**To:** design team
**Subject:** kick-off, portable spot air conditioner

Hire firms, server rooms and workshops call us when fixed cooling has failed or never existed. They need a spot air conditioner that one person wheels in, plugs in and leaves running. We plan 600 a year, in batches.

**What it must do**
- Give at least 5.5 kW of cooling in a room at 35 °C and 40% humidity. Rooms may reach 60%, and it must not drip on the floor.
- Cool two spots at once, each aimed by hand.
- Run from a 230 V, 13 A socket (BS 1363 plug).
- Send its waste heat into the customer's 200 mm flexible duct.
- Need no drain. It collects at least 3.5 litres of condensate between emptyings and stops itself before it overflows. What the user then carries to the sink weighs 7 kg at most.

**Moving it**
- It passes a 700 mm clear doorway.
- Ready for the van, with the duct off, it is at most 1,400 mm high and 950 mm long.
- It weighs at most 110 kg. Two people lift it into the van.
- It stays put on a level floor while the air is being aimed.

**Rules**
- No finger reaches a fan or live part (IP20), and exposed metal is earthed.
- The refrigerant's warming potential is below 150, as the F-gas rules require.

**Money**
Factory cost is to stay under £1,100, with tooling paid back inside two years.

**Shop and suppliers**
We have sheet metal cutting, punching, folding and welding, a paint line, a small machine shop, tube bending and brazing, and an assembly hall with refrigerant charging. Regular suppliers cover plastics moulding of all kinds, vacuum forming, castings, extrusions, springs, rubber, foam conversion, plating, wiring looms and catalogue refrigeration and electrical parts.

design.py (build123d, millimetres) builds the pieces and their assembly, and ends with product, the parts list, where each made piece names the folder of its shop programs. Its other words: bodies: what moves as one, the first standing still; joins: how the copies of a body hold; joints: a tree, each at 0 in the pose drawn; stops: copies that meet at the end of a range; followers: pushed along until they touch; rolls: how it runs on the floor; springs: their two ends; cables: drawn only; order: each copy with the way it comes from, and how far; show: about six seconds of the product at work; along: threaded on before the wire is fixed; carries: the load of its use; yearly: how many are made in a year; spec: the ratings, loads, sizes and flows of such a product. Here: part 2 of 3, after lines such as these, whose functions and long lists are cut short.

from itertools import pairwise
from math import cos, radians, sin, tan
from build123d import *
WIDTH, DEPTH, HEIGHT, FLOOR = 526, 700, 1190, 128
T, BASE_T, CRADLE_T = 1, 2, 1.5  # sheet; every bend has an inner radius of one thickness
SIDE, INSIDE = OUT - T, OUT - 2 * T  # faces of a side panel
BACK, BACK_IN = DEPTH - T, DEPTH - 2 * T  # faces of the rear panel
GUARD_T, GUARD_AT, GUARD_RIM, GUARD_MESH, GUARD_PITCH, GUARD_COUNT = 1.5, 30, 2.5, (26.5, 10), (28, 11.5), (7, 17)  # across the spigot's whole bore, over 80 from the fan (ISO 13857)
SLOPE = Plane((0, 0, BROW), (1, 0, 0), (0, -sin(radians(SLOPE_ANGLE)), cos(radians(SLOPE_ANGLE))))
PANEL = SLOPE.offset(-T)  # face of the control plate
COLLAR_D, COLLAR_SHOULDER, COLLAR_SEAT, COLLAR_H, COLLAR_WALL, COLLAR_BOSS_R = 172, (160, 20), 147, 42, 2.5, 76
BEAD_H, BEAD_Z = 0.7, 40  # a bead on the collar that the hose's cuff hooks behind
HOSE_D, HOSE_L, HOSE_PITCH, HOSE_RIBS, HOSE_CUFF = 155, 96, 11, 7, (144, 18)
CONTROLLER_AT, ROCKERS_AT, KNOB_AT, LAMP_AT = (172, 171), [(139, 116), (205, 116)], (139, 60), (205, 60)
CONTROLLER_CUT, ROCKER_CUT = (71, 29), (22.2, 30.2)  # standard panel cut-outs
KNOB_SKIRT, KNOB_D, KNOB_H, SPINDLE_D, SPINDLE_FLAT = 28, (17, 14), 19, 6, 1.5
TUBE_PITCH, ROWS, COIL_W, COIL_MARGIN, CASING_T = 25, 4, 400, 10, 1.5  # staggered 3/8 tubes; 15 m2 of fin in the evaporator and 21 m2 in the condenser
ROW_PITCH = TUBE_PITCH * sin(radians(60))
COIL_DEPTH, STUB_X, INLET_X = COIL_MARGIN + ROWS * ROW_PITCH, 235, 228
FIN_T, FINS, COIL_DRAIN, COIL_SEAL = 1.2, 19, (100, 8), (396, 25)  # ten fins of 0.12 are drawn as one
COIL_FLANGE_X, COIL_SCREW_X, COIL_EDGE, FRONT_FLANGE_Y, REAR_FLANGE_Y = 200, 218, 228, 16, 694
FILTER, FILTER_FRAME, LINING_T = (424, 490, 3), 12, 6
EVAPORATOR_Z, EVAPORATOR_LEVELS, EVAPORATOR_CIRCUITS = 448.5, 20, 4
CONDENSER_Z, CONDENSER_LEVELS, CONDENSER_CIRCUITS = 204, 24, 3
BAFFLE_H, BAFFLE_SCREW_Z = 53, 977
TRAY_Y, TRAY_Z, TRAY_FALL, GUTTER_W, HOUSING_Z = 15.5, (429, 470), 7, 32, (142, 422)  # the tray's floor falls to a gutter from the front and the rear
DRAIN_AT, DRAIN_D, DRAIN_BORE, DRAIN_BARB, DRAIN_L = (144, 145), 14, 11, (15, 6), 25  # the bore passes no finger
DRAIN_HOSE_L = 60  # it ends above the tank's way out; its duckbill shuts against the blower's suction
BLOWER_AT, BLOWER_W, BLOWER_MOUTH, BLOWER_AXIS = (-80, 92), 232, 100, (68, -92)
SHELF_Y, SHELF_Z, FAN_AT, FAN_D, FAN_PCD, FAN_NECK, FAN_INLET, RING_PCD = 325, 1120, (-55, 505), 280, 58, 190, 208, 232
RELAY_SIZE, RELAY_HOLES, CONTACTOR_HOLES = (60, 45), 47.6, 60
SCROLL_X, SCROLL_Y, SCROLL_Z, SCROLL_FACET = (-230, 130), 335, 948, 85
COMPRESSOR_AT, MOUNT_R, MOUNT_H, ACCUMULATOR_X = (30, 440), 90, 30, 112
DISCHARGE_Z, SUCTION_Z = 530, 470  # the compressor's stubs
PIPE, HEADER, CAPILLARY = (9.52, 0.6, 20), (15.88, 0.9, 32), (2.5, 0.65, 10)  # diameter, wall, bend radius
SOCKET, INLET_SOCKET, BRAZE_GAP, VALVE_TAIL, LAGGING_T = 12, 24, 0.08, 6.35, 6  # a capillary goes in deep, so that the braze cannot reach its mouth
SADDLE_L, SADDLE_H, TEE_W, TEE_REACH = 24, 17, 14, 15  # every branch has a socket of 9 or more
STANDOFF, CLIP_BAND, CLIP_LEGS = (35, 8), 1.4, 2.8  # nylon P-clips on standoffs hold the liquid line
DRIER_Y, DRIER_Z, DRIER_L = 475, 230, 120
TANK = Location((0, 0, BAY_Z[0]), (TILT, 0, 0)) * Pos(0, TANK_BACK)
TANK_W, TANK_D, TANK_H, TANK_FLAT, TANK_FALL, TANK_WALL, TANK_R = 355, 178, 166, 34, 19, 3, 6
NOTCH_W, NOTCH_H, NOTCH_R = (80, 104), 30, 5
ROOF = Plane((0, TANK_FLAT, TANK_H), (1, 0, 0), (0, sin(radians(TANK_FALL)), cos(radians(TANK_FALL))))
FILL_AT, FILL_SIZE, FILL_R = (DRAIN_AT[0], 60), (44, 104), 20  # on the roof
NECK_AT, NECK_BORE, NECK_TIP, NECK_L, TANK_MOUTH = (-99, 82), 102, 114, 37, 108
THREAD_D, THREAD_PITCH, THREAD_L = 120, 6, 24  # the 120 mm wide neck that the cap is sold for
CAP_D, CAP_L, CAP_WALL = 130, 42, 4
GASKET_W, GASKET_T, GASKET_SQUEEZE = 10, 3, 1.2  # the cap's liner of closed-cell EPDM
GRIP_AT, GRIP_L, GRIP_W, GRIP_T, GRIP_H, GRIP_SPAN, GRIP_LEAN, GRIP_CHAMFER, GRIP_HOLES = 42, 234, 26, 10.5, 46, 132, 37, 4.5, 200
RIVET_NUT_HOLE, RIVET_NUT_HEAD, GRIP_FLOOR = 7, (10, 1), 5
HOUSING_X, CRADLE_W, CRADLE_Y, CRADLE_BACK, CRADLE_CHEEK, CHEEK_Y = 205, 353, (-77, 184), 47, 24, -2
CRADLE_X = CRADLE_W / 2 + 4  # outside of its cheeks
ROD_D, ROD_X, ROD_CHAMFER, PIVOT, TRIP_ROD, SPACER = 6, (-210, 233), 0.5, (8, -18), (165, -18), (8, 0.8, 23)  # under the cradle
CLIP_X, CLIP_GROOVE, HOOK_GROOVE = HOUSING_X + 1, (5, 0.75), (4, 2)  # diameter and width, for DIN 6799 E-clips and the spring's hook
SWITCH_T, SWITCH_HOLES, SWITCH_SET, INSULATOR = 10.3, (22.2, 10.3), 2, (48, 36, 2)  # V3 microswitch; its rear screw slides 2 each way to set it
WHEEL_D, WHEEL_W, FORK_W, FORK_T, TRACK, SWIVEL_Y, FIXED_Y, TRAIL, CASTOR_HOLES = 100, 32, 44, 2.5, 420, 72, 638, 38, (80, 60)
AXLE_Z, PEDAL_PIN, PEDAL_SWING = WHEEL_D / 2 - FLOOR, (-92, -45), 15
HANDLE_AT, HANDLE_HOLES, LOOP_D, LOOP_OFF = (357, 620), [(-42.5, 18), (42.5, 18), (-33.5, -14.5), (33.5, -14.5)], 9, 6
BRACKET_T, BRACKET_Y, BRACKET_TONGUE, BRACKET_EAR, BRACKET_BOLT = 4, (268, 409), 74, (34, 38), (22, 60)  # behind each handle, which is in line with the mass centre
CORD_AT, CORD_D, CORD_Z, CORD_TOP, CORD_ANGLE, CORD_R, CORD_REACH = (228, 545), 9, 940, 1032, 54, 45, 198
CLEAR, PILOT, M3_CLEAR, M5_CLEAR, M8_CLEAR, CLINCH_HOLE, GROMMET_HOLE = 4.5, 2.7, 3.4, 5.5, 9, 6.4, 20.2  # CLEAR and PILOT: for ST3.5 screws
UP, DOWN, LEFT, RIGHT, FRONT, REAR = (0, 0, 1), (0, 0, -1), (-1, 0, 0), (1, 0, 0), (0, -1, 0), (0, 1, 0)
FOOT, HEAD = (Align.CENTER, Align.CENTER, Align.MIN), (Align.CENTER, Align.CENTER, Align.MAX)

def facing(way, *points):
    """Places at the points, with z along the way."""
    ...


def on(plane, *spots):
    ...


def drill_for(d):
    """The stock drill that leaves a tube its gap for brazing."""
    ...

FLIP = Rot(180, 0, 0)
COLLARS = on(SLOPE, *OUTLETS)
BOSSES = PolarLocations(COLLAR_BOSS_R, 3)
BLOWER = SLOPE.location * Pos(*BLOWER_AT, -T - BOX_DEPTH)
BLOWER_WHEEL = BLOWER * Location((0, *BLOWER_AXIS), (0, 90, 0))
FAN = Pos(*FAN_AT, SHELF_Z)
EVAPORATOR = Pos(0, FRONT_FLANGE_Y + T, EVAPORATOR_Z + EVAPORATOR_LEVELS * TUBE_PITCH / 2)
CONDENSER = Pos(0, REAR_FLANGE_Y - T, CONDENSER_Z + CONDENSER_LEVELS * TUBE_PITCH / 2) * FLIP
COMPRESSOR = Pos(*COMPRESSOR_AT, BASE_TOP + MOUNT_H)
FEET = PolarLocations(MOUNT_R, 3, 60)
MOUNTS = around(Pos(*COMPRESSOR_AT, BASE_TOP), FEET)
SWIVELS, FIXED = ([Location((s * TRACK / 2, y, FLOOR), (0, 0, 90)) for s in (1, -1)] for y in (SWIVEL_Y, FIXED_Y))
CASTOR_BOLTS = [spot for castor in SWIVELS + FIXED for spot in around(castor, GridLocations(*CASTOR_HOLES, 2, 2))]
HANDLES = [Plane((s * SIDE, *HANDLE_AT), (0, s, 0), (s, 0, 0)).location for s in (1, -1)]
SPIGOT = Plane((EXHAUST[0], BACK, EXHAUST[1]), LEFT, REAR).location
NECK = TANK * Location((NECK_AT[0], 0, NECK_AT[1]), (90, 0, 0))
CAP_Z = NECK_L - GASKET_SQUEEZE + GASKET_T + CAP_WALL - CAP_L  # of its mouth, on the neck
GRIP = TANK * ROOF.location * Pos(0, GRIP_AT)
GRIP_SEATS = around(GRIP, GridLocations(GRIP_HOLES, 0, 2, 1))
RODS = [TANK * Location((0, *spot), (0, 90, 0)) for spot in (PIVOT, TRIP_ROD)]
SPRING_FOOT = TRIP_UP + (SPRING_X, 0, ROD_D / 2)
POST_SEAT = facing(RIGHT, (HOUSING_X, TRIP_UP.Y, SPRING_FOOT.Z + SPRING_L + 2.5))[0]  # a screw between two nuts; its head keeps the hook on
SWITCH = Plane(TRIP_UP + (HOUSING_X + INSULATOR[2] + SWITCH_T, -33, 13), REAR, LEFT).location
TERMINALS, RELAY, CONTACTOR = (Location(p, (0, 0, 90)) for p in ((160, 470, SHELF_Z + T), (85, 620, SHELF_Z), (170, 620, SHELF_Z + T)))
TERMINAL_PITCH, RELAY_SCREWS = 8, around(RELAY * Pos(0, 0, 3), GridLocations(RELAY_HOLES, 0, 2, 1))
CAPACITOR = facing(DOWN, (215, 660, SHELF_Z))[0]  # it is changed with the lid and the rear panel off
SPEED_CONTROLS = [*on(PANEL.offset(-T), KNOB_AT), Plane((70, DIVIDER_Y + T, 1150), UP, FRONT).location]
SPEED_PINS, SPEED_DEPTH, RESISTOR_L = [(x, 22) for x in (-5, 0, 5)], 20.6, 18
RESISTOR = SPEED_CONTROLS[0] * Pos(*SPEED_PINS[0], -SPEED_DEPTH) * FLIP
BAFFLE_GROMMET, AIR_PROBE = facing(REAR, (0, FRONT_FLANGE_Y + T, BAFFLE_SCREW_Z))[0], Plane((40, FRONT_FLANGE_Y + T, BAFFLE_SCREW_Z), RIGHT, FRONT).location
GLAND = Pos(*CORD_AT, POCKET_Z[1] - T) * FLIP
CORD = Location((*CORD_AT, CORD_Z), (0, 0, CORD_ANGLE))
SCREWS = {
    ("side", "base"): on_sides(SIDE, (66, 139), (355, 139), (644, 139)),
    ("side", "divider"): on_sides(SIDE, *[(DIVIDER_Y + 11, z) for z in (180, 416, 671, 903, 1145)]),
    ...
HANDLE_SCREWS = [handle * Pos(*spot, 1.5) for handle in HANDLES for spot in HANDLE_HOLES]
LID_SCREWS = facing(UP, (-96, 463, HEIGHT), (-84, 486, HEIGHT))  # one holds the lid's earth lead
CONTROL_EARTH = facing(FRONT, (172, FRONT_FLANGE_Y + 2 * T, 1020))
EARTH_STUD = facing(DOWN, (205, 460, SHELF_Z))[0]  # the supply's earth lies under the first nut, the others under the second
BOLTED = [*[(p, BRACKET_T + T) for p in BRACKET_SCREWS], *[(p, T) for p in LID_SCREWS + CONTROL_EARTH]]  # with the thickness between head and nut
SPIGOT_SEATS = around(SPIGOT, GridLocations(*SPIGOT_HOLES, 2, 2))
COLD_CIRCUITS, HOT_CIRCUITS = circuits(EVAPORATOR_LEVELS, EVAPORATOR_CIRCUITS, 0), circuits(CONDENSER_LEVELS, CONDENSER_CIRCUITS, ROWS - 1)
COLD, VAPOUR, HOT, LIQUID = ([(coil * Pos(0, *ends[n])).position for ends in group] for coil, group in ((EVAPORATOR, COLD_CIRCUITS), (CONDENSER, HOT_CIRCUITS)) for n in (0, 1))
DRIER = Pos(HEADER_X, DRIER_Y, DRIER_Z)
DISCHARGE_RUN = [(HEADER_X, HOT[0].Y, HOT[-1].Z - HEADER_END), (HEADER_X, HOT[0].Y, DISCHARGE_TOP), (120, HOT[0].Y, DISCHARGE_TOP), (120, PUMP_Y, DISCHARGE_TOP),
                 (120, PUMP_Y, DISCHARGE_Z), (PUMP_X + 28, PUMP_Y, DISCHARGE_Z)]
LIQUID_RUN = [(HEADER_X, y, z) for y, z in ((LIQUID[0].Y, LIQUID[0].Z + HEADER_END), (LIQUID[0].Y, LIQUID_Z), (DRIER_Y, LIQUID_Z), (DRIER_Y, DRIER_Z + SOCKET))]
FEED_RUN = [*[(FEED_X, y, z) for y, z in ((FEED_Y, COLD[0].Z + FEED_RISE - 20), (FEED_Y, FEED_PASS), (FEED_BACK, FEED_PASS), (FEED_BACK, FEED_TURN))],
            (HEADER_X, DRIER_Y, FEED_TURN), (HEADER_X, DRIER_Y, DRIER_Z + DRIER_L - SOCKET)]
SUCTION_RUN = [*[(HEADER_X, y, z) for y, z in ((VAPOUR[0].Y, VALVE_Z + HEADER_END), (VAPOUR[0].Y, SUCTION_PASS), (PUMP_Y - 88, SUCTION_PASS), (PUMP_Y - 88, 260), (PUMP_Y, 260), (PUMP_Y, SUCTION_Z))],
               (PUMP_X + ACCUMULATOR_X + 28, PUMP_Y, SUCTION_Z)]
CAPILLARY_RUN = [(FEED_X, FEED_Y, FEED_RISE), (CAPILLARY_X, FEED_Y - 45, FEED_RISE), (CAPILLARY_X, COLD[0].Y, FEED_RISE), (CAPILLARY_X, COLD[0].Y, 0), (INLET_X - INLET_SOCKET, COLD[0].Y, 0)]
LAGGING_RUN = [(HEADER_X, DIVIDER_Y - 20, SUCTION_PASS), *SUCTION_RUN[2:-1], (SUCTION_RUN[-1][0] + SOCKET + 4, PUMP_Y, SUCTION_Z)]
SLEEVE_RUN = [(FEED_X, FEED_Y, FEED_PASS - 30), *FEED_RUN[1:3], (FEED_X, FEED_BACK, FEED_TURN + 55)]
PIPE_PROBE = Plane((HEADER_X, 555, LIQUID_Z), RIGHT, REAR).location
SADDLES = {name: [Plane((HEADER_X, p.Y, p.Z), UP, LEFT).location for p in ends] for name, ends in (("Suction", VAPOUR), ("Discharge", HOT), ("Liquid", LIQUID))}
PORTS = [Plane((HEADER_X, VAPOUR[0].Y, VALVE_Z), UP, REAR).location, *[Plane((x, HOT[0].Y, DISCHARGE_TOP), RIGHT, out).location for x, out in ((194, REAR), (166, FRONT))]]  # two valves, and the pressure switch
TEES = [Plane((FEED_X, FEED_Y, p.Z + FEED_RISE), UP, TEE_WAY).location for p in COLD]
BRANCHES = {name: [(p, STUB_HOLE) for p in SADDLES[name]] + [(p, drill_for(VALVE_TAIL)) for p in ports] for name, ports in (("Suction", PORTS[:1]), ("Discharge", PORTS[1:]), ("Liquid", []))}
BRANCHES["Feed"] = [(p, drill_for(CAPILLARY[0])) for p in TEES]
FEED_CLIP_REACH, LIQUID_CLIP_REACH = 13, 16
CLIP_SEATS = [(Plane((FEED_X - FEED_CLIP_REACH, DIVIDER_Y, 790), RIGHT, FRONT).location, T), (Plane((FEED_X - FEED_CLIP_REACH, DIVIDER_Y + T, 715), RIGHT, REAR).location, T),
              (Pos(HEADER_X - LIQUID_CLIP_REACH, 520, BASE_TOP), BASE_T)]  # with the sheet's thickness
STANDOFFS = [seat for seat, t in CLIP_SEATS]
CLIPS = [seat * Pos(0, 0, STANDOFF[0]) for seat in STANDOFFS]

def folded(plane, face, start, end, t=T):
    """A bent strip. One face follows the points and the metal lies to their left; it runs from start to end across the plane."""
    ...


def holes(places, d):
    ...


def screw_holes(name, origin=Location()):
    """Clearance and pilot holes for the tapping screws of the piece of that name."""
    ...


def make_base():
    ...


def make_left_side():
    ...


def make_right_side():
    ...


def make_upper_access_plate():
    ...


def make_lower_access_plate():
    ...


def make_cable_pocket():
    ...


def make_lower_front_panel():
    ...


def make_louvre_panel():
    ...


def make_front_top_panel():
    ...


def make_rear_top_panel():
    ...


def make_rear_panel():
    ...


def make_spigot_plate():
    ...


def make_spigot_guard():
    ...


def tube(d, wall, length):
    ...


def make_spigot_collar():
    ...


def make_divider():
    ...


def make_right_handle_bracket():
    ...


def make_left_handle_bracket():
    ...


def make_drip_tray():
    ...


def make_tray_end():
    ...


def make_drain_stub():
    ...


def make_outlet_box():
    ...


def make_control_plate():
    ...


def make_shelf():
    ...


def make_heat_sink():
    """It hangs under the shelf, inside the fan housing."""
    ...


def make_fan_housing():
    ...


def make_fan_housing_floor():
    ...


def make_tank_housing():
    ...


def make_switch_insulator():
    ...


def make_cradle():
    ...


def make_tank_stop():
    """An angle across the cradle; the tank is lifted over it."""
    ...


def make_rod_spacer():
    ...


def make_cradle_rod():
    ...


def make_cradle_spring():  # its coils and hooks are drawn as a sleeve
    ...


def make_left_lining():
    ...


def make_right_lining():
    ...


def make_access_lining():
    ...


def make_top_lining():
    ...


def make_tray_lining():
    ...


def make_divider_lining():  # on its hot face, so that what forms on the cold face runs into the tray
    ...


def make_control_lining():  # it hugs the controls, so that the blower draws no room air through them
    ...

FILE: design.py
# ---- Coils and pipes

def coil_casing(name, place, levels, stubs):
    """Two end plates with fixing flanges, a roof and a floor. Of the tubes and their bends only the stubs are drawn."""
    half = levels * TUBE_PITCH / 2 + CASING_T
    with BuildPart() as casing:
        for s in (1, -1):
            add(folded(Plane.XY, [(s * COIL_W / 2, COIL_DEPTH), (s * COIL_W / 2, 0), (s * COIL_EDGE, 0)][::s], -half, half, CASING_T))
            with Locations((0, COIL_DEPTH / 2, s * (half - CASING_T / 2))):
                Box(COIL_W + CASING_T, COIL_DEPTH, CASING_T)
        screw_holes(name, place)
        with BuildSketch(Plane.YZ.offset(COIL_W / 2)):
            with Locations(*stubs):
                Circle(PIPE[0] / 2)
                Circle(PIPE[0] / 2 - PIPE[1], mode=Mode.SUBTRACT)
        extrude(amount=STUB_X - COIL_W / 2)
    return casing.part

def finned_coil(casing, levels):
    """A whole fin block, as a coil maker sells it."""
    with BuildPart() as coil:
        add(casing)
        with Locations((0, (COIL_MARGIN + COIL_DEPTH) / 2)), GridLocations(COIL_W / (FINS + 1), 0, FINS, 1):
            Box(FIN_T, ROWS * ROW_PITCH, levels * TUBE_PITCH)
    return coil.part


def make_evaporator():
    inlets, outlets = zip(*COLD_CIRCUITS)
    with BuildPart() as casing:
        add(coil_casing("evaporator", EVAPORATOR, EVAPORATOR_LEVELS, outlets))
        for inlet in inlets:  # each is swaged down for its capillary
            socket(facing(RIGHT, (INLET_X, *inlet))[0], CAPILLARY, INLET_X - COIL_W / 2, INLET_SOCKET)
        with Locations((0, (COIL_MARGIN + COIL_DEPTH) / 2)), GridLocations(COIL_W / 3, ROW_PITCH, 3, ROWS):
            Box(*COIL_DRAIN, HEIGHT, align=HEAD, mode=Mode.SUBTRACT)  # the condensate leaves through the floor
    return finned_coil(casing.part, EVAPORATOR_LEVELS)


def make_condenser():
    return finned_coil(coil_casing("condenser", CONDENSER, CONDENSER_LEVELS, sum(HOT_CIRCUITS, ())), CONDENSER_LEVELS)


def make_coil_seal():
    """It lies on the condenser's casing, and closes the gap to the rear panel."""
    with BuildPart() as seal:
        Box(*COIL_SEAL, LINING_T, align=(Align.CENTER, Align.MIN, Align.CENTER))
    return seal.part


def make_baffle():
    with BuildPart() as baffle:
        with Locations((0, FRONT_FLANGE_Y + 1.5 * T, BAFFLE_SCREW_Z)):
            Box(2 * COIL_EDGE, T, BAFFLE_H)
        holes([BAFFLE_GROMMET], GROMMET_HOLE)
        screw_holes("baffle")
        screw_holes("baffle", Pos(0, 0, 2 * BAFFLE_SCREW_Z) * Rot(0, 180, 0))  # it fits either way round
    return baffle.part


def pipe(run, d, wall, radius, branches=()):
    with BuildPart() as piece:
        with BuildLine() as path:
            FilletPolyline(*run, radius=radius)
        with BuildSketch(Plane(run[0], z_dir=Vector(run[1]) - Vector(run[0]))):
            Circle(d / 2)
            Circle(d / 2 - wall, mode=Mode.SUBTRACT)
        sweep(path=path.wire())
        for place, drill in branches:
            with Locations(place):
                Cylinder(drill / 2, d, align=FOOT, mode=Mode.SUBTRACT)
    return piece.part


def make_discharge_pipe():
    return pipe(DISCHARGE_RUN, *HEADER, BRANCHES["Discharge"])


def make_liquid_pipe():
    return pipe(LIQUID_RUN, *HEADER, BRANCHES["Liquid"])


def make_feed_pipe():
    return pipe(FEED_RUN, *PIPE, BRANCHES["Feed"])


def make_capillary():  # 1.2 bore x 320: each passes a quarter of the refrigerant
    return pipe(CAPILLARY_RUN, *CAPILLARY)


def make_capillary_tee():
    """A block that is brazed over the feed pipe, which runs along x; it gives the capillary a socket."""
    with BuildPart() as tee:
        with Locations((0, 0, -TEE_W / 2)):
            Box(TEE_W, TEE_W, TEE_W / 2 + TEE_REACH, align=FOOT)
        Cylinder(drill_for(PIPE[0]) / 2, TEE_W, rotation=(0, 90, 0), mode=Mode.SUBTRACT)
        Cylinder(drill_for(CAPILLARY[0]) / 2, TEE_REACH, align=FOOT, mode=Mode.SUBTRACT)
    return tee.part


def make_suction_pipe():
    return pipe(SUCTION_RUN, *HEADER, BRANCHES["Suction"])


# ---- Plastic pieces

def turned(*profile):
    """A round body from its half section of (radius, z)."""
    with BuildPart() as body:
        with BuildSketch(Plane.XZ):
            Polygon(*profile, align=None)
        revolve()
    return body.part


def tank_body(inset=0):
    """The tank's outside, or with inset the room inside it."""
    foot, crown = (w / 2 for w in NOTCH_W)
    with BuildPart() as body:
        Box(TANK_W, TANK_D, TANK_H, align=(Align.CENTER, Align.MIN, Align.MIN))
        split(bisect_by=ROOF, keep=Keep.BOTTOM)
        fillet(body.edges(), TANK_R)
        with BuildSketch(Plane.XZ) as notch:
            Polygon((-foot, 0), (foot, 0), (crown, NOTCH_H), (-crown, NOTCH_H), align=None)
            fillet(notch.vertices().group_by(Axis.Y)[-1], 1)
        extrude(amount=TANK_D, dir=REAR, mode=Mode.SUBTRACT)
        fillet([e for e in body.edges() if abs(e.center().X) < crown and e.center().Z < NOTCH_H + 1 and not (e.length > TANK_D - 1)
                and (abs(e.center().X) > foot - 1 or e.center().Z > NOTCH_H - 1)], NOTCH_R)
        if inset:
            offset(amount=-inset)
    return body.part

def make_tank():
    with BuildPart() as tank:
        add(tank_body())
        add(tank_body(TANK_WALL), mode=Mode.SUBTRACT)
        holes([TANK.inverse() * NECK], TANK_MOUTH)
        holes([TANK.inverse() * seat for seat in GRIP_SEATS], RIVET_NUT_HOLE)
        with BuildSketch(ROOF):
            with Locations(FILL_AT):
                RectangleRounded(*FILL_SIZE, FILL_R)
        extrude(amount=2 * TANK_WALL, both=True, mode=Mode.SUBTRACT)
    return tank.part


def make_tank_neck():  # a stock fitting for rotomoulded tanks; its pilot centres it while it is spun on
    bore, tip, crest, pilot = NECK_BORE / 2, NECK_TIP / 2, THREAD_D / 2, TANK_MOUTH / 2 - 0.25
    return turned((bore, -TANK_WALL), (pilot, -TANK_WALL), (pilot, 0), (crest, 0), (crest, THREAD_L), (tip, THREAD_L + 3), (tip, NECK_L), (bore, NECK_L))


def make_tank_cap():
    with BuildPart() as cap:
        Cylinder(CAP_D / 2, CAP_L, align=FOOT)
        fillet(cap.edges().filter_by(GeomType.CIRCLE), CAP_WALL)
        Cylinder(THREAD_D / 2, CAP_L - CAP_WALL, align=FOOT, mode=Mode.SUBTRACT)
    return cap.part


def make_cap_gasket():
    return tube(THREAD_D, GASKET_W, GASKET_T)

def make_tank_handle():
    """A bridge on two feet, each with a sunk screw."""
    lean, inner = tan(radians(GRIP_LEAN)), GRIP_SPAN / 2
    outer = inner + GRIP_T / cos(radians(GRIP_LEAN))
    with BuildPart() as handle:
        with BuildSketch(Plane.XZ):
            Polygon((inner, 0), (GRIP_L / 2, 0), (GRIP_L / 2, GRIP_T), (outer - lean * GRIP_T, GRIP_T), (outer - lean * GRIP_H, GRIP_H), (0, GRIP_H),
                    (0, GRIP_H - GRIP_T), (inner - lean * (GRIP_H - GRIP_T), GRIP_H - GRIP_T), align=None)
            mirror(about=Plane.YZ)
        extrude(amount=GRIP_W / 2, both=True)
        sides = handle.faces().filter_by(Axis.Y).edges()
        chamfer(sides.filter_by_position(Axis.Z, 1, GRIP_H), GRIP_CHAMFER)
        with GridLocations(GRIP_HOLES, 0, 2, 1):
            Cylinder(RIVET_NUT_HEAD[0] / 2 + 0.5, RIVET_NUT_HEAD[1], align=FOOT, mode=Mode.SUBTRACT)
            with Locations((0, 0, GRIP_T)):
                CounterBoreHole(M5_CLEAR / 2, 5, GRIP_T - GRIP_FLOOR)
    return handle.part


def make_rivet_nut():  # drawn before its neck is folded to a collar behind the wall
    (head, high), body = RIVET_NUT_HEAD, RIVET_NUT_HOLE / 2 - 0.05
    return turned((2.8, high), (head / 2, high), (head / 2, 0), (body, 0), (body, -11.6), (body - 0.4, -12), (2.5, -12), (2.5, -6.5), (2.8, -6.5))


def make_grip_screw():
    with BuildPart() as screw:
        add(turned((0, -16), (1.9, -16), (2.5, -15.4), (2.5, 0), (4.25, 0), (4.25, 4.5), (3.85, 5), (0, 5)))
        with BuildSketch(Plane.XY.offset(5)):
            RegularPolygon(2, 6, major_radius=False)
        extrude(amount=-2.75, mode=Mode.SUBTRACT)
    return screw.part


def collar_body(inset=0):
    """The hose collar, filled; inset gives the core under it."""
    (shoulder, step), seat = COLLAR_SHOULDER, COLLAR_SEAT / 2 - inset
    with BuildPart() as body:
        top = [(seat + 0.2, step - inset), (seat - 0.2, COLLAR_H)] if inset else [(seat, step), (seat, BEAD_Z - 1.5), (seat + BEAD_H, BEAD_Z), (seat - 0.2, COLLAR_H)]
        add(turned((0, 0), (COLLAR_D / 2 - inset, 0), (COLLAR_D / 2 - inset - 0.05, 1.5), (shoulder / 2 - inset, step - (inset or 0.5)), *top, (0, COLLAR_H)))
        if inset:
            fillet(body.edges().filter_by(GeomType.CIRCLE).group_by(Axis.Z)[-2], 0.7)
    return body.part


def make_hose_collar():
    with BuildPart() as collar:
        add(collar_body())
        add(collar_body(COLLAR_WALL), mode=Mode.SUBTRACT)
        with BuildSketch():  # screw bosses tied to the skirt
            with BOSSES:
                Circle(3.5)
                Rectangle(COLLAR_D / 2 - COLLAR_BOSS_R, 2, align=(Align.MIN, Align.CENTER))
        extrude(amount=COLLAR_SHOULDER[1] - 1, taper=-0.7)
        add(collar_body(), mode=Mode.INTERSECT)
        with BOSSES:
            Cone(1.45, 1.28, COLLAR_SHOULDER[1] - COLLAR_WALL, align=FOOT, mode=Mode.SUBTRACT)
    return collar.part


# ---- Bought units, drawn by their outsides

def socket(place, size, length, depth=SOCKET):
    """A stub that ends at the place, with a brazing socket for a pipe of that size."""
    with Locations(place):
        Cylinder(size[0] / 2 + 1.2, length, align=HEAD)
        Cylinder((size[0] + BRAZE_GAP) / 2, depth, align=HEAD, mode=Mode.SUBTRACT)
        Cylinder(size[0] / 2 - size[1], depth + 1, align=HEAD, mode=Mode.SUBTRACT)


def make_compressor():
    with BuildPart() as unit:
        with BuildSketch():
            with FEET:
                Circle(16)
            make_hull()
            with FEET:
                Circle(M8_CLEAR / 2, mode=Mode.SUBTRACT)
        extrude(amount=3)
        add(turned((0, 0), (55, 0), (68, 15), (68, 290), (50, 315), (0, 320)))
        with Locations((ACCUMULATOR_X, 0, 0)):
            add(turned((0, 40), (12, 40), (12, 65), (38, 80), (38, 255), (12, 275), (0, 275)))
        with Locations((70, 0, 50), (70, 0, 200)):  # suction neck and strap
            Box(80, 20, 20)
        with Locations((-38, 0, 300)):  # terminal cover, with the overload cut-out under it
            Box(36, 44, 45, align=FOOT)
        for x, z in ((0, DISCHARGE_Z), (ACCUMULATOR_X, SUCTION_Z)):
            top = z - COMPRESSOR.position.Z
            with Locations((x, 0, top)):
                Cylinder(9.5, 60, align=HEAD)
                Sphere(11)
            socket(facing(RIGHT, (x + 40, 0, top))[0], HEADER, 40)
    return unit.part


def make_drier():
    with BuildPart() as drier:
        add(turned((0, 15), (9, 15), (12, 25), (12, DRIER_L - 25), (5.5, DRIER_L - 15), (0, DRIER_L - 15)))
        socket(FLIP, HEADER, 16)
        socket(Pos(0, 0, DRIER_L), PIPE, 16)
    return drier.part


def end_cap(d):
    """It stands on the end of a pipe, which lies along +z."""
    bore = (d + BRAZE_GAP) / 2
    return turned((0, -1), (bore + 0.8, -1), (bore + 0.8, 10), (bore, 10), (bore, 0), (0, 0))


def make_charging_valve():
    tail = VALVE_TAIL / 2
    return turned((2.4, 5), (tail, 5), (tail, 35), (5.5, 35), (5.5, 48), (7, 48), (7, 60), (0, 60), (0, 35), (2.4, 35))


def make_pressure_switch():
    tail = VALVE_TAIL / 2
    return turned((2.4, 5), (tail, 5), (tail, 70), (8, 70), (11, 76), (11, 100), (0, 100), (0, 70), (2.4, 70))


def saddle(branch):
    """It sits on a header that runs along x."""
    r = (HEADER[0] + BRAZE_GAP) / 2
    with BuildPart() as piece:
        Cylinder(r + 1, SADDLE_L, rotation=(0, 90, 0))
        split(bisect_by=Plane.XY)
        Cylinder(branch / 2 + 1.2, SADDLE_H, align=FOOT)
        Cylinder(r, SADDLE_L, rotation=(0, 90, 0), mode=Mode.SUBTRACT)
        Hole((branch + BRAZE_GAP) / 2)
    return piece.part


def p_clip(d, reach):  # its two legs are drawn as one
    with BuildPart() as clip:
        with Locations((-6, 0)):
            Box(6 + reach, 12, CLIP_LEGS, align=(Align.MIN, Align.CENTER, Align.MIN))
        Hole(2.65)
        with Locations(Location((reach, 0, d / 2 + CLIP_BAND), (90, 0, 0))):
            Cylinder(d / 2 + CLIP_BAND, 12)
            Cylinder(d / 2, 12, mode=Mode.SUBTRACT)
    return clip.part


def make_standoff():
    (length, stud), r, pitch, flats = STANDOFF, 2.5, 0.8, 8
    with BuildPart() as standoff:
        Cylinder(0.59 * flats, length, align=FOOT)
        chamfer(standoff.edges().filter_by(GeomType.CIRCLE), 0.08 * flats)
        with BuildSketch():
            RegularPolygon(flats / 2, 6, major_radius=False, rotation=30)
        extrude(amount=length, mode=Mode.INTERSECT)
        with Locations((0, 0, length)):
            Cylinder(r, 10, align=HEAD, mode=Mode.SUBTRACT)
        Cylinder(r - 0.65 * pitch, 1.5 * pitch, align=HEAD)  # undercut
        with Locations((0, 0, -1.5 * pitch)):
            Cylinder(r, stud - 1.5 * pitch, align=HEAD)
        chamfer(standoff.edges().group_by(Axis.Z)[0], 0.6 * pitch)
    return standoff.part


def make_air_filter():  # the mesh in its windows is left out
    (w, h, t), rib = FILTER, 4
    with BuildPart() as frame:
        with BuildSketch():
            Rectangle(w, h)
            pitch = [(size - 2 * FILTER_FRAME + rib) / 3 for size in (w, h)]
            with GridLocations(*pitch, 3, 3):
                Rectangle(pitch[0] - rib, pitch[1] - rib, mode=Mode.SUBTRACT)
        extrude(amount=t)
    return frame.part


def make_mount():
    return turned((0, -12), (4, -12), (4, 0), (15, 0), (15, MOUNT_H), (4, MOUNT_H), (4, MOUNT_H + 13), (0, MOUNT_H + 13))


def make_blower_scroll():
    (v, w), half = BLOWER_AXIS, BLOWER_MOUTH / 2
    with BuildPart() as scroll:
        for inset, mode in ((0, Mode.ADD), (1, Mode.SUBTRACT)):
            with BuildSketch(Plane.YZ):
                with BuildLine():
                    volute = Spline(*[Vector(v, w) + Vector(inset - v - half + a / 9).rotate(Axis.Z, a) for a in range(0, 281, 35)])
                    Polyline(volute @ 1, (half - inset, inset), (inset - half, inset), volute @ 0)
                make_face()
            extrude(amount=BLOWER_W / 2 - inset, both=True, mode=mode)
        with BuildSketch():
            Rectangle(BLOWER_W + 38, BLOWER_MOUTH + 16)
            Rectangle(BLOWER_W - 2, BLOWER_MOUTH - 2, mode=Mode.SUBTRACT)
        extrude(amount=-T)
        with Locations(BLOWER.inverse() * BLOWER_WHEEL):
            Cylinder(62, BLOWER_W, mode=Mode.SUBTRACT)
            Cylinder(6, BLOWER_W)
            with Locations((0, 0, BLOWER_W / 2)), PolarLocations(35, 3):  # motor arms
                Box(80, 12, 3)
        screw_holes("blower", BLOWER)
    return scroll.part


def make_blower_wheel():
    with BuildPart() as wheel:
        Cylinder(73, 2)
        Cylinder(40, 90)
        with PolarLocations(67, 24):
            Box(12, 1, BLOWER_W - 16, rotation=(0, 0, 30))
        Hole(6.05)
    return wheel.part


def make_fan_motor():
    with BuildPart() as motor:
        add(turned((0, -8), (18, -8), (18, 0), (50, 0), (50, -30), (8, -30), (8, -90), (12, -90), (12, -93), (0, -93)))
        with PolarLocations(FAN_PCD / 2, 4, 45):
            Hole(2.5, 12)
    return motor.part


def make_fan_wheel():
    r, neck = FAN_D / 2, FAN_NECK / 2
    with BuildPart() as wheel:
        add(turned((8.05, -30.1), (r, -30.1), (r, -33), (46, -33), (46, -89.9), (8.05, -89.9)))
        add(turned((r, -140), (r, -143), (neck, -152), (neck, -160), (neck - 3, -160), (neck - 3, -149)))
        with Locations((0, 0, -32)), PolarLocations(r - 32, 7):  # backward blades
            Box(3, 70, 113, rotation=(0, 0, 25), align=HEAD)
    return wheel.part


def make_inlet_ring():
    """A bell mouth that reaches into the wheel's neck."""
    throat, rim = FAN_NECK / 2 - 6, RING_PCD / 2 + 9
    with BuildPart() as ring:
        with BuildSketch(Plane.XZ) as section:
            Polygon((rim, -T), (rim, 0), (throat, 0), (throat, 19), (throat - T, 19), (throat - T, -T), align=None)
            for corner, radius in (((throat, 0), 14), ((throat - T, -T), 14 + T)):
                fillet(section.vertices().sort_by_distance(corner)[0], radius)
        revolve()
        screw_holes("inlet ring", Pos(*FAN_AT, SCROLL_Z - T))
    return ring.part


def make_hose():
    r, seat, (cuff, cuff_l) = HOSE_D / 2, COLLAR_SEAT / 2, HOSE_CUFF  # the cuff is stretched over the collar
    ribs = [(r - dip, 12 + HOSE_PITCH * i + up) for i in range(HOSE_RIBS) for dip, up in ((0, -2), (2, -1), (2, 1), (0, 2))]
    folds = [(seat + dip, 12 + HOSE_PITCH * i + up) for i in range(2, HOSE_RIBS + 1) for dip, up in ((0, -2), (1.5, 0), (0, 2))]
    return turned((cuff / 2, 0), (r, 0), *ribs, (r, HOSE_L), (r - 1.5, HOSE_L), *folds[::-1], (seat, cuff_l + 4), (cuff / 2, cuff_l))


def castor_plate():
    with BuildPart() as plate:
        with BuildSketch():
            RectangleRounded(100, 85, 8)
            with GridLocations(*CASTOR_HOLES, 2, 2):
                Circle(M8_CLEAR / 2, mode=Mode.SUBTRACT)
        extrude(amount=-3)
    return plate.part


def axle_bolt():
    with BuildPart() as bolt:
        Cylinder(5, FORK_W)
        for s in (1, -1):
            with BuildSketch(Plane.XY.offset(s * FORK_W / 2)):
                RegularPolygon(7.5, 6)
            extrude(amount=s * 7)
    return bolt.part


def make_swivel_plate():
    with BuildPart() as plate:
        add(castor_plate())
        add(turned((0, -3), (30, -3), (30, -12.9), (6, -12.9), (6, -15.6), (9, -15.6), (9, -18), (0, -18)))  # race and king pin
    return plate.part


def make_swivel_fork():
    with BuildPart() as fork:
        with BuildSketch(Plane.XZ):
            with BuildLine():
                Polyline((-20, -93), (-43, -89), (-49, -82), (-49, -48), (-56, -41), (-90, -50), (-100, -43), (-30, -13), (33, -13))
                ThreePointArc((33, -13), (20, -58), (-20, -93))
            make_face()
        extrude(amount=FORK_W / 2, both=True)
        with BuildSketch(Plane.XZ):
            Polygon((-105, -48), (-29, -15.5), (40, -15.5), (40, -100), (-105, -100), align=None)
        extrude(amount=FORK_W / 2 - FORK_T, both=True, mode=Mode.SUBTRACT)
        with Locations((15 - TRAIL, 0, -13)), GridLocations(0, FORK_W, 1, 2):  # the cheeks step in behind the axle, from top to bottom
            Box(90, 2, 90, align=(Align.MAX, Align.CENTER, Align.MAX), mode=Mode.SUBTRACT)
        Cylinder(6.1, 40, mode=Mode.SUBTRACT)
        with Locations(Location((-TRAIL, 0, AXLE_Z), (90, 0, 0))):
            add(axle_bolt())
        with Locations(Location((PEDAL_PIN[0], 0, PEDAL_PIN[1]), (90, 0, 0))):
            Cylinder(1, FORK_W - 2)
    return fork.part


def make_pedal():
    x, z = PEDAL_PIN
    with BuildPart() as pedal:
        with BuildSketch(Plane.XZ):  # the tread, and the shoe that meets the wheel
            with Locations((x, z)):
                Polygon((2, 1.8), (-2, 1), (-9, -2), (-25, -6), (-25, -9), (-3, -4), (-1, -18), (2.3, -18), align=None)
                Circle(1.05, mode=Mode.SUBTRACT)
        extrude(amount=FORK_W / 2 - FORK_T - 0.3, both=True)
    return pedal.part


def make_fixed_bracket():
    waist = FORK_W / 2 - FORK_T
    with BuildPart() as bracket:
        for turn in (0, 180):  # the cheeks flare out to the plate's edges
            add(Rot(0, 0, turn) * folded(Plane.XY, [(-50, 40), (-33, 40), (-14, waist), (14, waist), (33, 40), (50, 40)], AXLE_Z - 10, -3, FORK_T))
        with BuildSketch(Plane.XZ):
            Polygon((0, AXLE_Z - 10), (10, AXLE_Z - 10), (28, -61), (42, -40), (49, -20), (49, -3), (0, -3), align=None)
            mirror(about=Plane.YZ)
        extrude(amount=FORK_W, both=True, mode=Mode.INTERSECT)
        add(castor_plate())
        with Locations(Location((0, 0, AXLE_Z), (90, 0, 0))):
            add(axle_bolt())
    return bracket.part


def make_wheel():
    r, w, hub = WHEEL_D / 2, WHEEL_W / 2, FORK_W / 2 - FORK_T - 0.2
    half = [(5.1, hub), (11, hub), (13, w - 4), (r - 17, w - 4), (r - 16, w - 1), (r - 14, w - 1), (r - 14, w), (r, w)]
    with BuildPart() as wheel:
        add(turned(*half, *[(x, -z) for x, z in half[::-1]]))
        fillet(wheel.edges().filter_by(GeomType.CIRCLE).group_by(SortBy.RADIUS)[-1], 10)
    return wheel.part


def make_handle_plate():
    with BuildPart() as plate:
        add(folded(Plane.YZ, [(-28, 0), (-4.6, 0), (-4.6, 10.7), (4.6, 10.7), (4.6, 0), (29, 0)], -52, 52, 1.5))
        for s in (1, -1):  # the ears that are left above stop the loop
            with Locations((s * 52, -25.4, 0)):
                Box(23, 60, 40, mode=Mode.SUBTRACT)
        ends = plate.edges().filter_by(Axis.Z).group_by(Axis.Y)
        fillet(ends[0] + ends[-1], 8)
        with Locations(*HANDLE_HOLES):
            Hole(M5_CLEAR / 2)
    return plate.part


def make_handle_loop():
    with BuildPart() as loop:
        with BuildLine(Plane.XY.offset(LOOP_OFF)) as path:
            FilletPolyline((-49, 0), (49, 0), (55, -54), (-55, -54), radius=7, close=True)
        with BuildSketch(Plane(path.wire() @ 0, z_dir=path.wire() % 0)):
            Circle(LOOP_D / 2)
        sweep(path=path.wire())
    return loop.part


def snap_in(bezel, cut, depth, tabs):
    """The case of a control that snaps into the plate, with its tabs behind."""
    with BuildPart() as case:
        Box(*bezel, align=FOOT)
        chamfer(case.edges().group_by(Axis.Z)[-1], 0.8)
        Box(cut[0] - 0.3, cut[1] - 0.3, depth, align=HEAD)
        with BuildSketch(Plane.YZ):
            Polygon((cut[1] / 2 - 0.2, -T), (cut[1] / 2 + 0.5, -T - 0.1), (cut[1] / 2 - 0.2, -11), align=None)
            mirror(about=Plane.YZ)
        extrude(amount=4, both=True)
        with Locations(*[(x, y, -depth) for x, y in tabs]):
            Box(4.8, 0.8, 9, align=HEAD)
    return case.part


ROCKER_TABS, LAMP_TABS, CONTROLLER_TABS = [(-5.5, 0), (-5.5, 10)], [(0, -8), (0, 8)], [(7.5 * i - 30, -5) for i in range(9)]


def make_rocker_case():
    with BuildPart() as case:
        add(snap_in((26, 32, 2.2), ROCKER_CUT, 17, ROCKER_TABS))
        Box(19.5, 27, 14, mode=Mode.SUBTRACT)
        Cylinder(1, 21, rotation=(0, 90, 0))
    return case.part


def make_rocker():
    with BuildPart() as rocker:
        with BuildSketch(Plane.YZ):
            Circle(13)
            Polygon((13, 2.5), (0, 4), (-13, 9), (-13, -2), (13, -2), align=None, mode=Mode.INTERSECT)
            Circle(1.05, mode=Mode.SUBTRACT)
        extrude(amount=9.5, both=True)
    return rocker.part


def make_lamp():
    with BuildPart() as lamp:
        add(snap_in((26, 32, 2.2), ROCKER_CUT, 17, LAMP_TABS))
        Box(19, 24, 4, align=FOOT)
    return lamp.part


def make_controller():
    with BuildPart() as controller:
        add(snap_in((82, 36, 5), CONTROLLER_CUT, 60, CONTROLLER_TABS))
        with BuildSketch(Plane.XY.offset(5)):
            RectangleRounded(56, 31, 4)
        extrude(amount=-0.6, mode=Mode.SUBTRACT)
    return controller.part


def make_speed_control():
    with BuildPart() as control:
        add(turned((0, -9), (8, -9), (8, 0), (3.5, 0), (3.5, 6), (3.05, 6), (3.05, -4), (0, -4)))
        with Locations((0, 5, -9)):
            Box(32, 46, 1.6, align=HEAD)
        with Locations((0, 22, -10.6)):
            Box(16, 8, 10, align=HEAD)
        with Locations((*SPEED_PINS[0], -SPEED_DEPTH)):
            Cylinder(0.5, 4, align=FOOT, mode=Mode.SUBTRACT)
    return control.part


def spindle_section():
    with BuildSketch() as section:
        Circle(SPINDLE_D / 2)
        split(bisect_by=Plane.YZ.offset(SPINDLE_FLAT), keep=Keep.BOTTOM)
    return section.sketch


def make_knob():
    skirt, root, tip = KNOB_SKIRT / 2, *(d / 2 for d in KNOB_D)
    with BuildPart() as knob:
        add(turned((6.5, 0), (skirt, 0), (skirt, 1.5), (root, 4.5), (tip, KNOB_H), (tip - 1.5, KNOB_H), (tip - 1.5, KNOB_H - 1), (0, KNOB_H - 1), (0, 6), (6.5, 6)))
        extrude(spindle_section(), KNOB_H - 3, mode=Mode.SUBTRACT)
    return knob.part


def make_spindle():
    with BuildPart() as spindle:
        with Locations((0, 0, -4)):
            Cylinder(SPINDLE_D / 2, 11, align=FOOT)
        extrude(spindle_section(), KNOB_H - 1)
    return spindle.part


def make_microswitch():
    with BuildPart() as switch:
        Box(27.8, 15.9, SWITCH_T, align=FOOT)
        with Locations((-11.5, 8.2, 1.2), (-11.5, 8.2, 9.1)):  # ears for the lever
            Box(3, 2, 2.4)
        with Locations((-11.5, 8.2, 5.15)):
            Cylinder(0.8, 8.3, mode=Mode.SUBTRACT)
        with Locations(*[(s * SWITCH_HOLES[0] / 2, -s * SWITCH_HOLES[1] / 2) for s in (1, -1)]):
            Hole(1.55)
        with Locations((-9, -11.5, 5.15)):
            Box(0.5, 9, 4.8)
        with Locations((17.4, 4.5, 5.15), (17.4, -1.5, 5.15)):
            Box(9, 0.5, 4.8)
    return switch.part


def make_switch_lever():  # held pressed by the raised cradle
    with BuildPart() as lever:
        with Locations(Location((-11.5, 8.2, 5.15), (0, 0, 1.15))):
            Cylinder(0.7, 8.1)
            with Locations((25, 0.65)):
                Box(50, 0.5, 4.4)
    return lever.part


def make_rail():
    with BuildPart() as rail:
        with BuildSketch(Plane.YZ):  # 35 mm top-hat rail
            Polygon((0, 0), (13.5, 0), (13.5, 6.5), (17.5, 6.5), (17.5, 7.5), (12.5, 7.5), (12.5, 1), (0, 1), align=None)
            mirror(about=Plane.YZ)
        extrude(amount=70, both=True)
        screw_holes("rail", TERMINALS)
    return rail.part


def make_terminal_row():
    with BuildPart() as row:
        with BuildSketch(Plane.YZ):
            Polygon((0, 7.5), (17.5, 7.5), (17.5, 6.5), (16, 6.5), (16, 5), (21, 5), (21, 32), (13, 45), (0, 45), align=None)
            mirror(about=Plane.YZ)
        extrude(amount=6.5 * TERMINAL_PITCH, both=True)
        with Locations((0, 0, 10)), GridLocations(TERMINAL_PITCH, 0, 12, 1):  # eleven terminals between two end clamps
            Box(0.4, 50, 50, align=FOOT, mode=Mode.SUBTRACT)
    return row.part

def make_relay():
    with BuildPart() as relay:
        Box(*RELAY_SIZE, 20, align=FOOT)
        with GridLocations(RELAY_HOLES, 0, 2, 1):
            Hole(CLEAR / 2)
            with Locations((0, 0, 3)):
                Box(13, 11, 20, align=FOOT, mode=Mode.SUBTRACT)
        with GridLocations(44, 25.4, 2, 2):
            Cylinder(4, 23, align=FOOT)
    return relay.part


def make_contactor():
    with BuildPart() as contactor:
        Box(CONTACTOR_HOLES + 9, 16, 2, align=FOOT)
        Box(51, 34, 42, align=FOOT)
        with GridLocations(18, 20, 3, 2):
            Cylinder(4, 45, align=FOOT)
        with GridLocations(CONTACTOR_HOLES, 0, 2, 1):
            Hole(CLEAR / 2)
    return contactor.part


def make_resistor():
    """One lead is soldered into the speed control's 0 V terminal."""
    return turned((0, -4), (0.45, -4), (0.45, 1), (2, 1), (2, RESISTOR_L), (0, RESISTOR_L))


def make_capacitor():
    with BuildPart() as capacitor:
        add(turned((0, -12), (4, -12), (4, 0), (25, 0), (25, 92), (0, 92)))
        with GridLocations(16, 0, 2, 1):
            Box(0.8, 6.3, 102, align=FOOT)
    return capacitor.part


def make_air_probe():
    with BuildPart() as probe:
        add(tube(9, 2.25, 2))
        with Locations((6.5, 0, 0)):  # the clip holds the sensor off the sheet
            Box(5, 4, 8, align=FOOT)
        with Locations(Location((5, 0, 7), (0, 90, 0))):
            Cylinder(2.5, 20, align=FOOT)
    return probe.part


def make_pipe_probe():
    r = HEADER[0] / 2
    with BuildPart() as probe:
        add(tube(2 * r + 1, 0.5, 20))
        with Locations((-r, 0, 0)):
            Box(r, 1.7 * r, 60, mode=Mode.SUBTRACT)
        with Locations((0, -r - 2.7, 0)):  # the sensor's sleeve
            add(tube(5, 0.4, 20))
    return probe.part

def make_mains_lead():
    with BuildPart() as lead:
        with BuildLine(Plane.XZ) as path:
            FilletPolyline((0, CORD_TOP - CORD_Z), (0, 0), (CORD_REACH, 0), radius=CORD_R)
        with BuildSketch(Plane.YZ.offset(CORD_REACH)):
            Circle(CORD_D / 2)
        sweep(path=path.wire())
        with BuildSketch(Plane.YZ.offset(CORD_REACH)):
            Circle(7.5)
        extrude(amount=26)
        with BuildPart() as plug:
            with BuildSketch(Plane((CORD_REACH + 47, 0, -11), FRONT, UP)):
                Trapezoid(50, 46, 80)
            extrude(amount=24)
            fillet(plug.edges().filter_by_position(Axis.Z, -10, 20), 6)
        for x, y, size in ((38, -11.1, (4, 6.35, 18)), (38, 11.1, (4, 6.35, 18)), (60, 0, (8, 4, 23))):  # BS 1363 pins
            with Locations((CORD_REACH + x, y, -11)):
                Box(*size, align=HEAD)
    return lead.part


def nut(bore, flats, high, flange=0):
    with BuildPart() as piece:
        with BuildSketch():
            RegularPolygon(flats / 2, 6, major_radius=False)
        extrude(amount=high)
        if flange:
            Cylinder(flange / 2, high / 5, align=FOOT)
        Hole(bore / 2)
    return piece.part


def make_gland():
    with BuildPart() as gland:
        add(nut(14, 24, 18))
        add(turned((7, -10), (10, -10), (10, 18), (7, 24), (CORD_D / 2 - 0.3, 24), (CORD_D / 2 - 0.3, 14), (7, 14)))
    return gland.part


def make_grommet():
    bore, r, lip = 7.5, 10, 12
    return turned((bore, -1), (lip, -1), (lip, 0), (r, 0), (r, T), (lip, T), (lip, T + 2.5), (bore, T + 2.5))


def make_e_clip():
    with BuildPart() as clip:
        Cylinder(5.5, 0.7, align=FOOT)
        Hole(CLIP_GROOVE[0] / 2)
        with Locations((5, 0)):
            Box(10, 4.1, 2, mode=Mode.SUBTRACT)
    return clip.part


def pan_screw(d, length, head, high):
    with BuildPart() as screw:
        add(turned((0, -length), (0.3 * d, -length), (d / 2, 0.3 * d - length), (d / 2, 0), (head / 2, 0), (head / 2, high / 2), (0.32 * head, high), (0, high)))
        with Locations((0, 0, high)), PolarLocations(0, 2, angular_range=180):
            Box(head / 2, d / 5, high, mode=Mode.SUBTRACT)
    return screw.part


def make_castor_bolt():
    with BuildPart() as bolt:
        with BuildSketch():
            RegularPolygon(6.5, 6, major_radius=False)
        extrude(amount=5.3)
        Cylinder(4, 16, align=HEAD)
    return bolt.part


WHEELS = [castor * Location((x, 0, AXLE_Z), (90, 0, 0)) for castors, x in ((SWIVELS, -TRAIL), (FIXED, 0)) for castor in castors]
ROCKERS = on(PANEL, *ROCKERS_AT)
CONTROLLER, LAMP = on(PANEL, CONTROLLER_AT, LAMP_AT)
SCREW_PLACES = [place for group in SCREWS.values() for place in group]
M5_PLACES = [*LID_SCREWS, *CONTROL_EARTH, *[p * Pos(0, 0, T + 0.6) for p in SPIGOT_SEATS], *[p * Pos(0, 0, CLIP_LEGS) for p in CLIPS]]
M5_NUTS = [p * Pos(0, 0, -grip) * FLIP for p, grip in [*BOLTED, (EARTH_STUD, T), (EARTH_STUD, T + 5.6), *CLIP_SEATS, (POST_SEAT, T)]] + [POST_SEAT]
CLINCH_NUTS = [*[p * Pos(0, 0, -T) * FLIP for p in SPIGOT_SEATS], *[p * Pos(0, 0, -1.5 - T - BRACKET_T) * FLIP for p in HANDLE_SCREWS]]
STAR_WASHERS = [*[p * Pos(0, 0, T) for p in SPIGOT_SEATS], EARTH_STUD * Pos(0, 0, -T - 5.6)]
M8_NUTS = [*[p * Pos(0, 0, BASE_T) for p in CASTOR_BOLTS], *[p * Pos(0, 0, -BASE_T) * FLIP for p in MOUNTS], *[p * Pos(0, 0, MOUNT_H + 3) for p in MOUNTS], CAPACITOR * Pos(0, 0, -T) * FLIP]
SEALS = [CONDENSER * Pos(0, REAR_FLANGE_Y - T - BACK_IN, s * (CONDENSER_LEVELS * TUBE_PITCH / 2 + CASING_T + LINING_T / 2)) for s in (1, -1)]
SPACERS = [RODS[0] * Pos(0, 0, s * (CRADLE_X + HOUSING_X - T) / 2 - SPACER[2] / 2) for s in (1, -1)]


def copies(piece, places):
    return [place * piece for place in places]


if __name__ == "__main__":
    wheel = make_wheel()
    assembly = Compound(children=[
        make_base(),  # Base-1
        make_left_side(),  # Left side-1
        make_right_side(),  # Right side-1
        make_lower_front_panel(),  # Lower front panel-1
        make_louvre_panel(),  # Louvre panel-1
        make_front_top_panel(),  # Front top panel-1
        make_rear_top_panel(),  # Rear top panel-1
        make_rear_panel(),  # Rear panel-1
        make_upper_access_plate(),  # Upper access plate-1
        make_lower_access_plate(),  # Lower access plate-1
        make_cable_pocket(),  # Cable pocket-1
        SPIGOT * make_spigot_plate(),  # Spigot plate-1
        SPIGOT * Pos(0, 0, T) * make_spigot_collar(),  # Spigot collar-1
        SPIGOT * Pos(0, 0, GUARD_AT) * make_spigot_guard(),  # Spigot guard-1
        make_divider(),  # Divider-1
        make_right_handle_bracket(),  # Right handle bracket-1
        make_left_handle_bracket(),  # Left handle bracket-1
        make_drip_tray(),  # Drip tray-1
        *copies(make_tray_end(), [Pos(), Pos(T - 2 * INSIDE, 0)]),  # Tray end
        Pos(*DRAIN_AT, TRAY_Z[0] + T - DRAIN_L) * make_drain_stub(),  # Drain stub-1
        Pos(*DRAIN_AT, TRAY_Z[0] - 5 - DRAIN_HOSE_L) * tube(DRAIN_D + 4, 2.5, DRAIN_HOSE_L),  # Drain hose-1
        SLOPE.location * make_outlet_box(),  # Outlet box-1
        make_control_plate(),  # Control plate-1
        make_shelf(),  # Shelf-1
        make_fan_housing(),  # Fan housing-1
        make_fan_housing_floor(),  # Fan housing floor-1
        make_tank_housing(),  # Tank housing-1
        make_left_lining(),  # Left lining-1
        make_right_lining(),  # Right lining-1
        make_access_lining(),  # Access lining-1
        make_top_lining(),  # Top lining-1
        make_tray_lining(),  # Tray lining-1
        make_divider_lining(),  # Divider lining-1
        make_control_lining(),  # Control lining-1
        Plane((0, FRONT_FLANGE_Y, TRAY_Z[1] + 1 + FILTER[1] / 2), RIGHT, FRONT).location * make_air_filter(),  # Air filter-1
        TANK * make_cradle(),  # Cradle-1
        TANK * make_tank_stop(),  # Tank stop-1
        *copies(make_cradle_rod(), RODS),  # Cradle rod
        *copies(make_rod_spacer(), SPACERS),  # Rod spacer
        *copies(make_e_clip(), [rod * Pos(0, 0, s * CLIP_X - 0.35) for s in (1, -1) for rod in RODS]),  # E-clip
        Pos(SPRING_FOOT) * make_cradle_spring(),  # Cradle spring-1
        POST_SEAT * Pos(0, 0, ROD_X[1] - HOUSING_X) * pan_screw(5, 35, 9.5, 3.7),  # Spring post-1
        TANK * make_tank(),  # Tank-1
        NECK * make_tank_neck(),  # Tank neck-1
        NECK * Pos(0, 0, NECK_L - GASKET_SQUEEZE) * make_cap_gasket(),  # Cap gasket-1
        NECK * Pos(0, 0, CAP_Z) * make_tank_cap(),  # Tank cap-1
        GRIP * make_tank_handle(),  # Tank handle-1
        *copies(make_rivet_nut(), GRIP_SEATS),  # Rivet nut
        *copies(make_grip_screw(), [seat * Pos(0, 0, GRIP_FLOOR) for seat in GRIP_SEATS]),  # Tank handle screw
        *copies(make_hose_collar(), COLLARS),  # Hose collar
        *copies(make_hose(), [collar * Pos(0, 0, COLLAR_SHOULDER[1]) for collar in COLLARS]),  # Cold hose
        make_discharge_pipe(),  # Discharge pipe-1
        make_liquid_pipe(),  # Liquid pipe-1
        make_feed_pipe(),  # Feed pipe-1
        *copies(make_capillary(), [Pos(0, 0, p.Z) for p in COLD]),  # Capillary
        *copies(make_capillary_tee(), TEES),  # Capillary tee
        pipe(SLEEVE_RUN, 9.6 + 2 * LAGGING_T, LAGGING_T, PIPE[2]),  # Feed sleeve-1
        *copies(p_clip(PIPE[0], FEED_CLIP_REACH), CLIPS[:2]),  # Feed clip
        CLIPS[2] * p_clip(HEADER[0], LIQUID_CLIP_REACH),  # Liquid clip-1
        *copies(make_standoff(), STANDOFFS),  # Standoff
        make_suction_pipe(),  # Suction pipe-1
        pipe(LAGGING_RUN, 16 + 2 * LAGGING_T, LAGGING_T, HEADER[2]),  # Suction lagging-1
        *copies(saddle(PIPE[0]), sum(SADDLES.values(), [])),  # Branch saddle
        *copies(saddle(VALVE_TAIL), PORTS),  # Port saddle
        *copies(end_cap(HEADER[0]), [*facing(DOWN, SUCTION_RUN[0]), Pos(DISCHARGE_RUN[0]), *facing(DOWN, LIQUID_RUN[0])]),  # Header cap
        Pos(FEED_RUN[0]) * end_cap(PIPE[0]),  # Feed cap-1
        *copies(make_charging_valve(), PORTS[:2]),  # Charging valve
        PORTS[2] * make_pressure_switch(),  # High pressure switch-1
        DRIER * make_drier(),  # Filter drier-1
        EVAPORATOR * make_evaporator(),  # Evaporator-1
        CONDENSER * make_condenser(),  # Condenser-1
        *copies(make_coil_seal(), SEALS),  # Coil seal
        make_baffle(),  # Baffle-1
        COMPRESSOR * make_compressor(),  # Compressor-1
        *copies(make_mount(), MOUNTS),  # Compressor mount
        BLOWER * make_blower_scroll(),  # Blower-1
        BLOWER_WHEEL * make_blower_wheel(),  # Blower wheel-1
        FAN * make_fan_motor(),  # Fan motor-1
        FAN * make_fan_wheel(),  # Fan wheel-1
        Pos(*FAN_AT, SCROLL_Z - T) * make_inlet_ring(),  # Inlet ring-1
        *copies(make_swivel_plate(), SWIVELS),  # Swivel castor plate
        *copies(make_swivel_fork(), SWIVELS),  # Swivel castor fork
        *copies(make_pedal(), SWIVELS),  # Brake pedal
        *copies(wheel, WHEELS[:2]),  # Front wheel
        *copies(make_fixed_bracket(), FIXED),  # Fixed castor bracket
        *copies(wheel, WHEELS[2:]),  # Rear wheel
        *copies(make_handle_plate(), HANDLES),  # Handle plate
        *copies(make_handle_loop(), HANDLES),  # Handle loop
        CONTROLLER * make_controller(),  # Temperature controller-1
        *copies(make_rocker_case(), ROCKERS),  # Rocker switch
        *copies(make_rocker(), ROCKERS),  # Rocker
        LAMP * make_lamp(),  # Tank lamp-1
        *copies(make_speed_control(), SPEED_CONTROLS),  # Speed control

        *copies(make_spindle(), SPEED_CONTROLS),  # Spindle
        *copies(nut(7, 10, 2), [control * Pos(0, 0, T) for control in SPEED_CONTROLS]),  # Panel nut
        SPEED_CONTROLS[0] * Pos(0, 0, 2) * make_knob(),  # Knob-1
        SWITCH * make_microswitch(),  # Microswitch-1
        SWITCH * make_switch_lever(),  # Microswitch lever-1
        SWITCH * make_switch_insulator(),  # Switch insulator-1
        TERMINALS * make_rail(),  # DIN rail-1
        TERMINALS * make_terminal_row(),  # Terminal row-1
        RELAY * make_relay(),  # Solid state relay-1
        RELAY * make_heat_sink(),  # Heat sink-1
        CONTACTOR * make_contactor(),  # Contactor-1
        RESISTOR * make_resistor(),  # Minimum speed resistor-1
        CAPACITOR * make_capacitor(),  # Run capacitor-1
        AIR_PROBE * make_air_probe(),  # Air probe-1
        PIPE_PROBE * make_pipe_probe(),  # Pipe probe-1
        CORD * make_mains_lead(),  # Mains lead-1

        GLAND * make_gland(),  # Cable gland-1
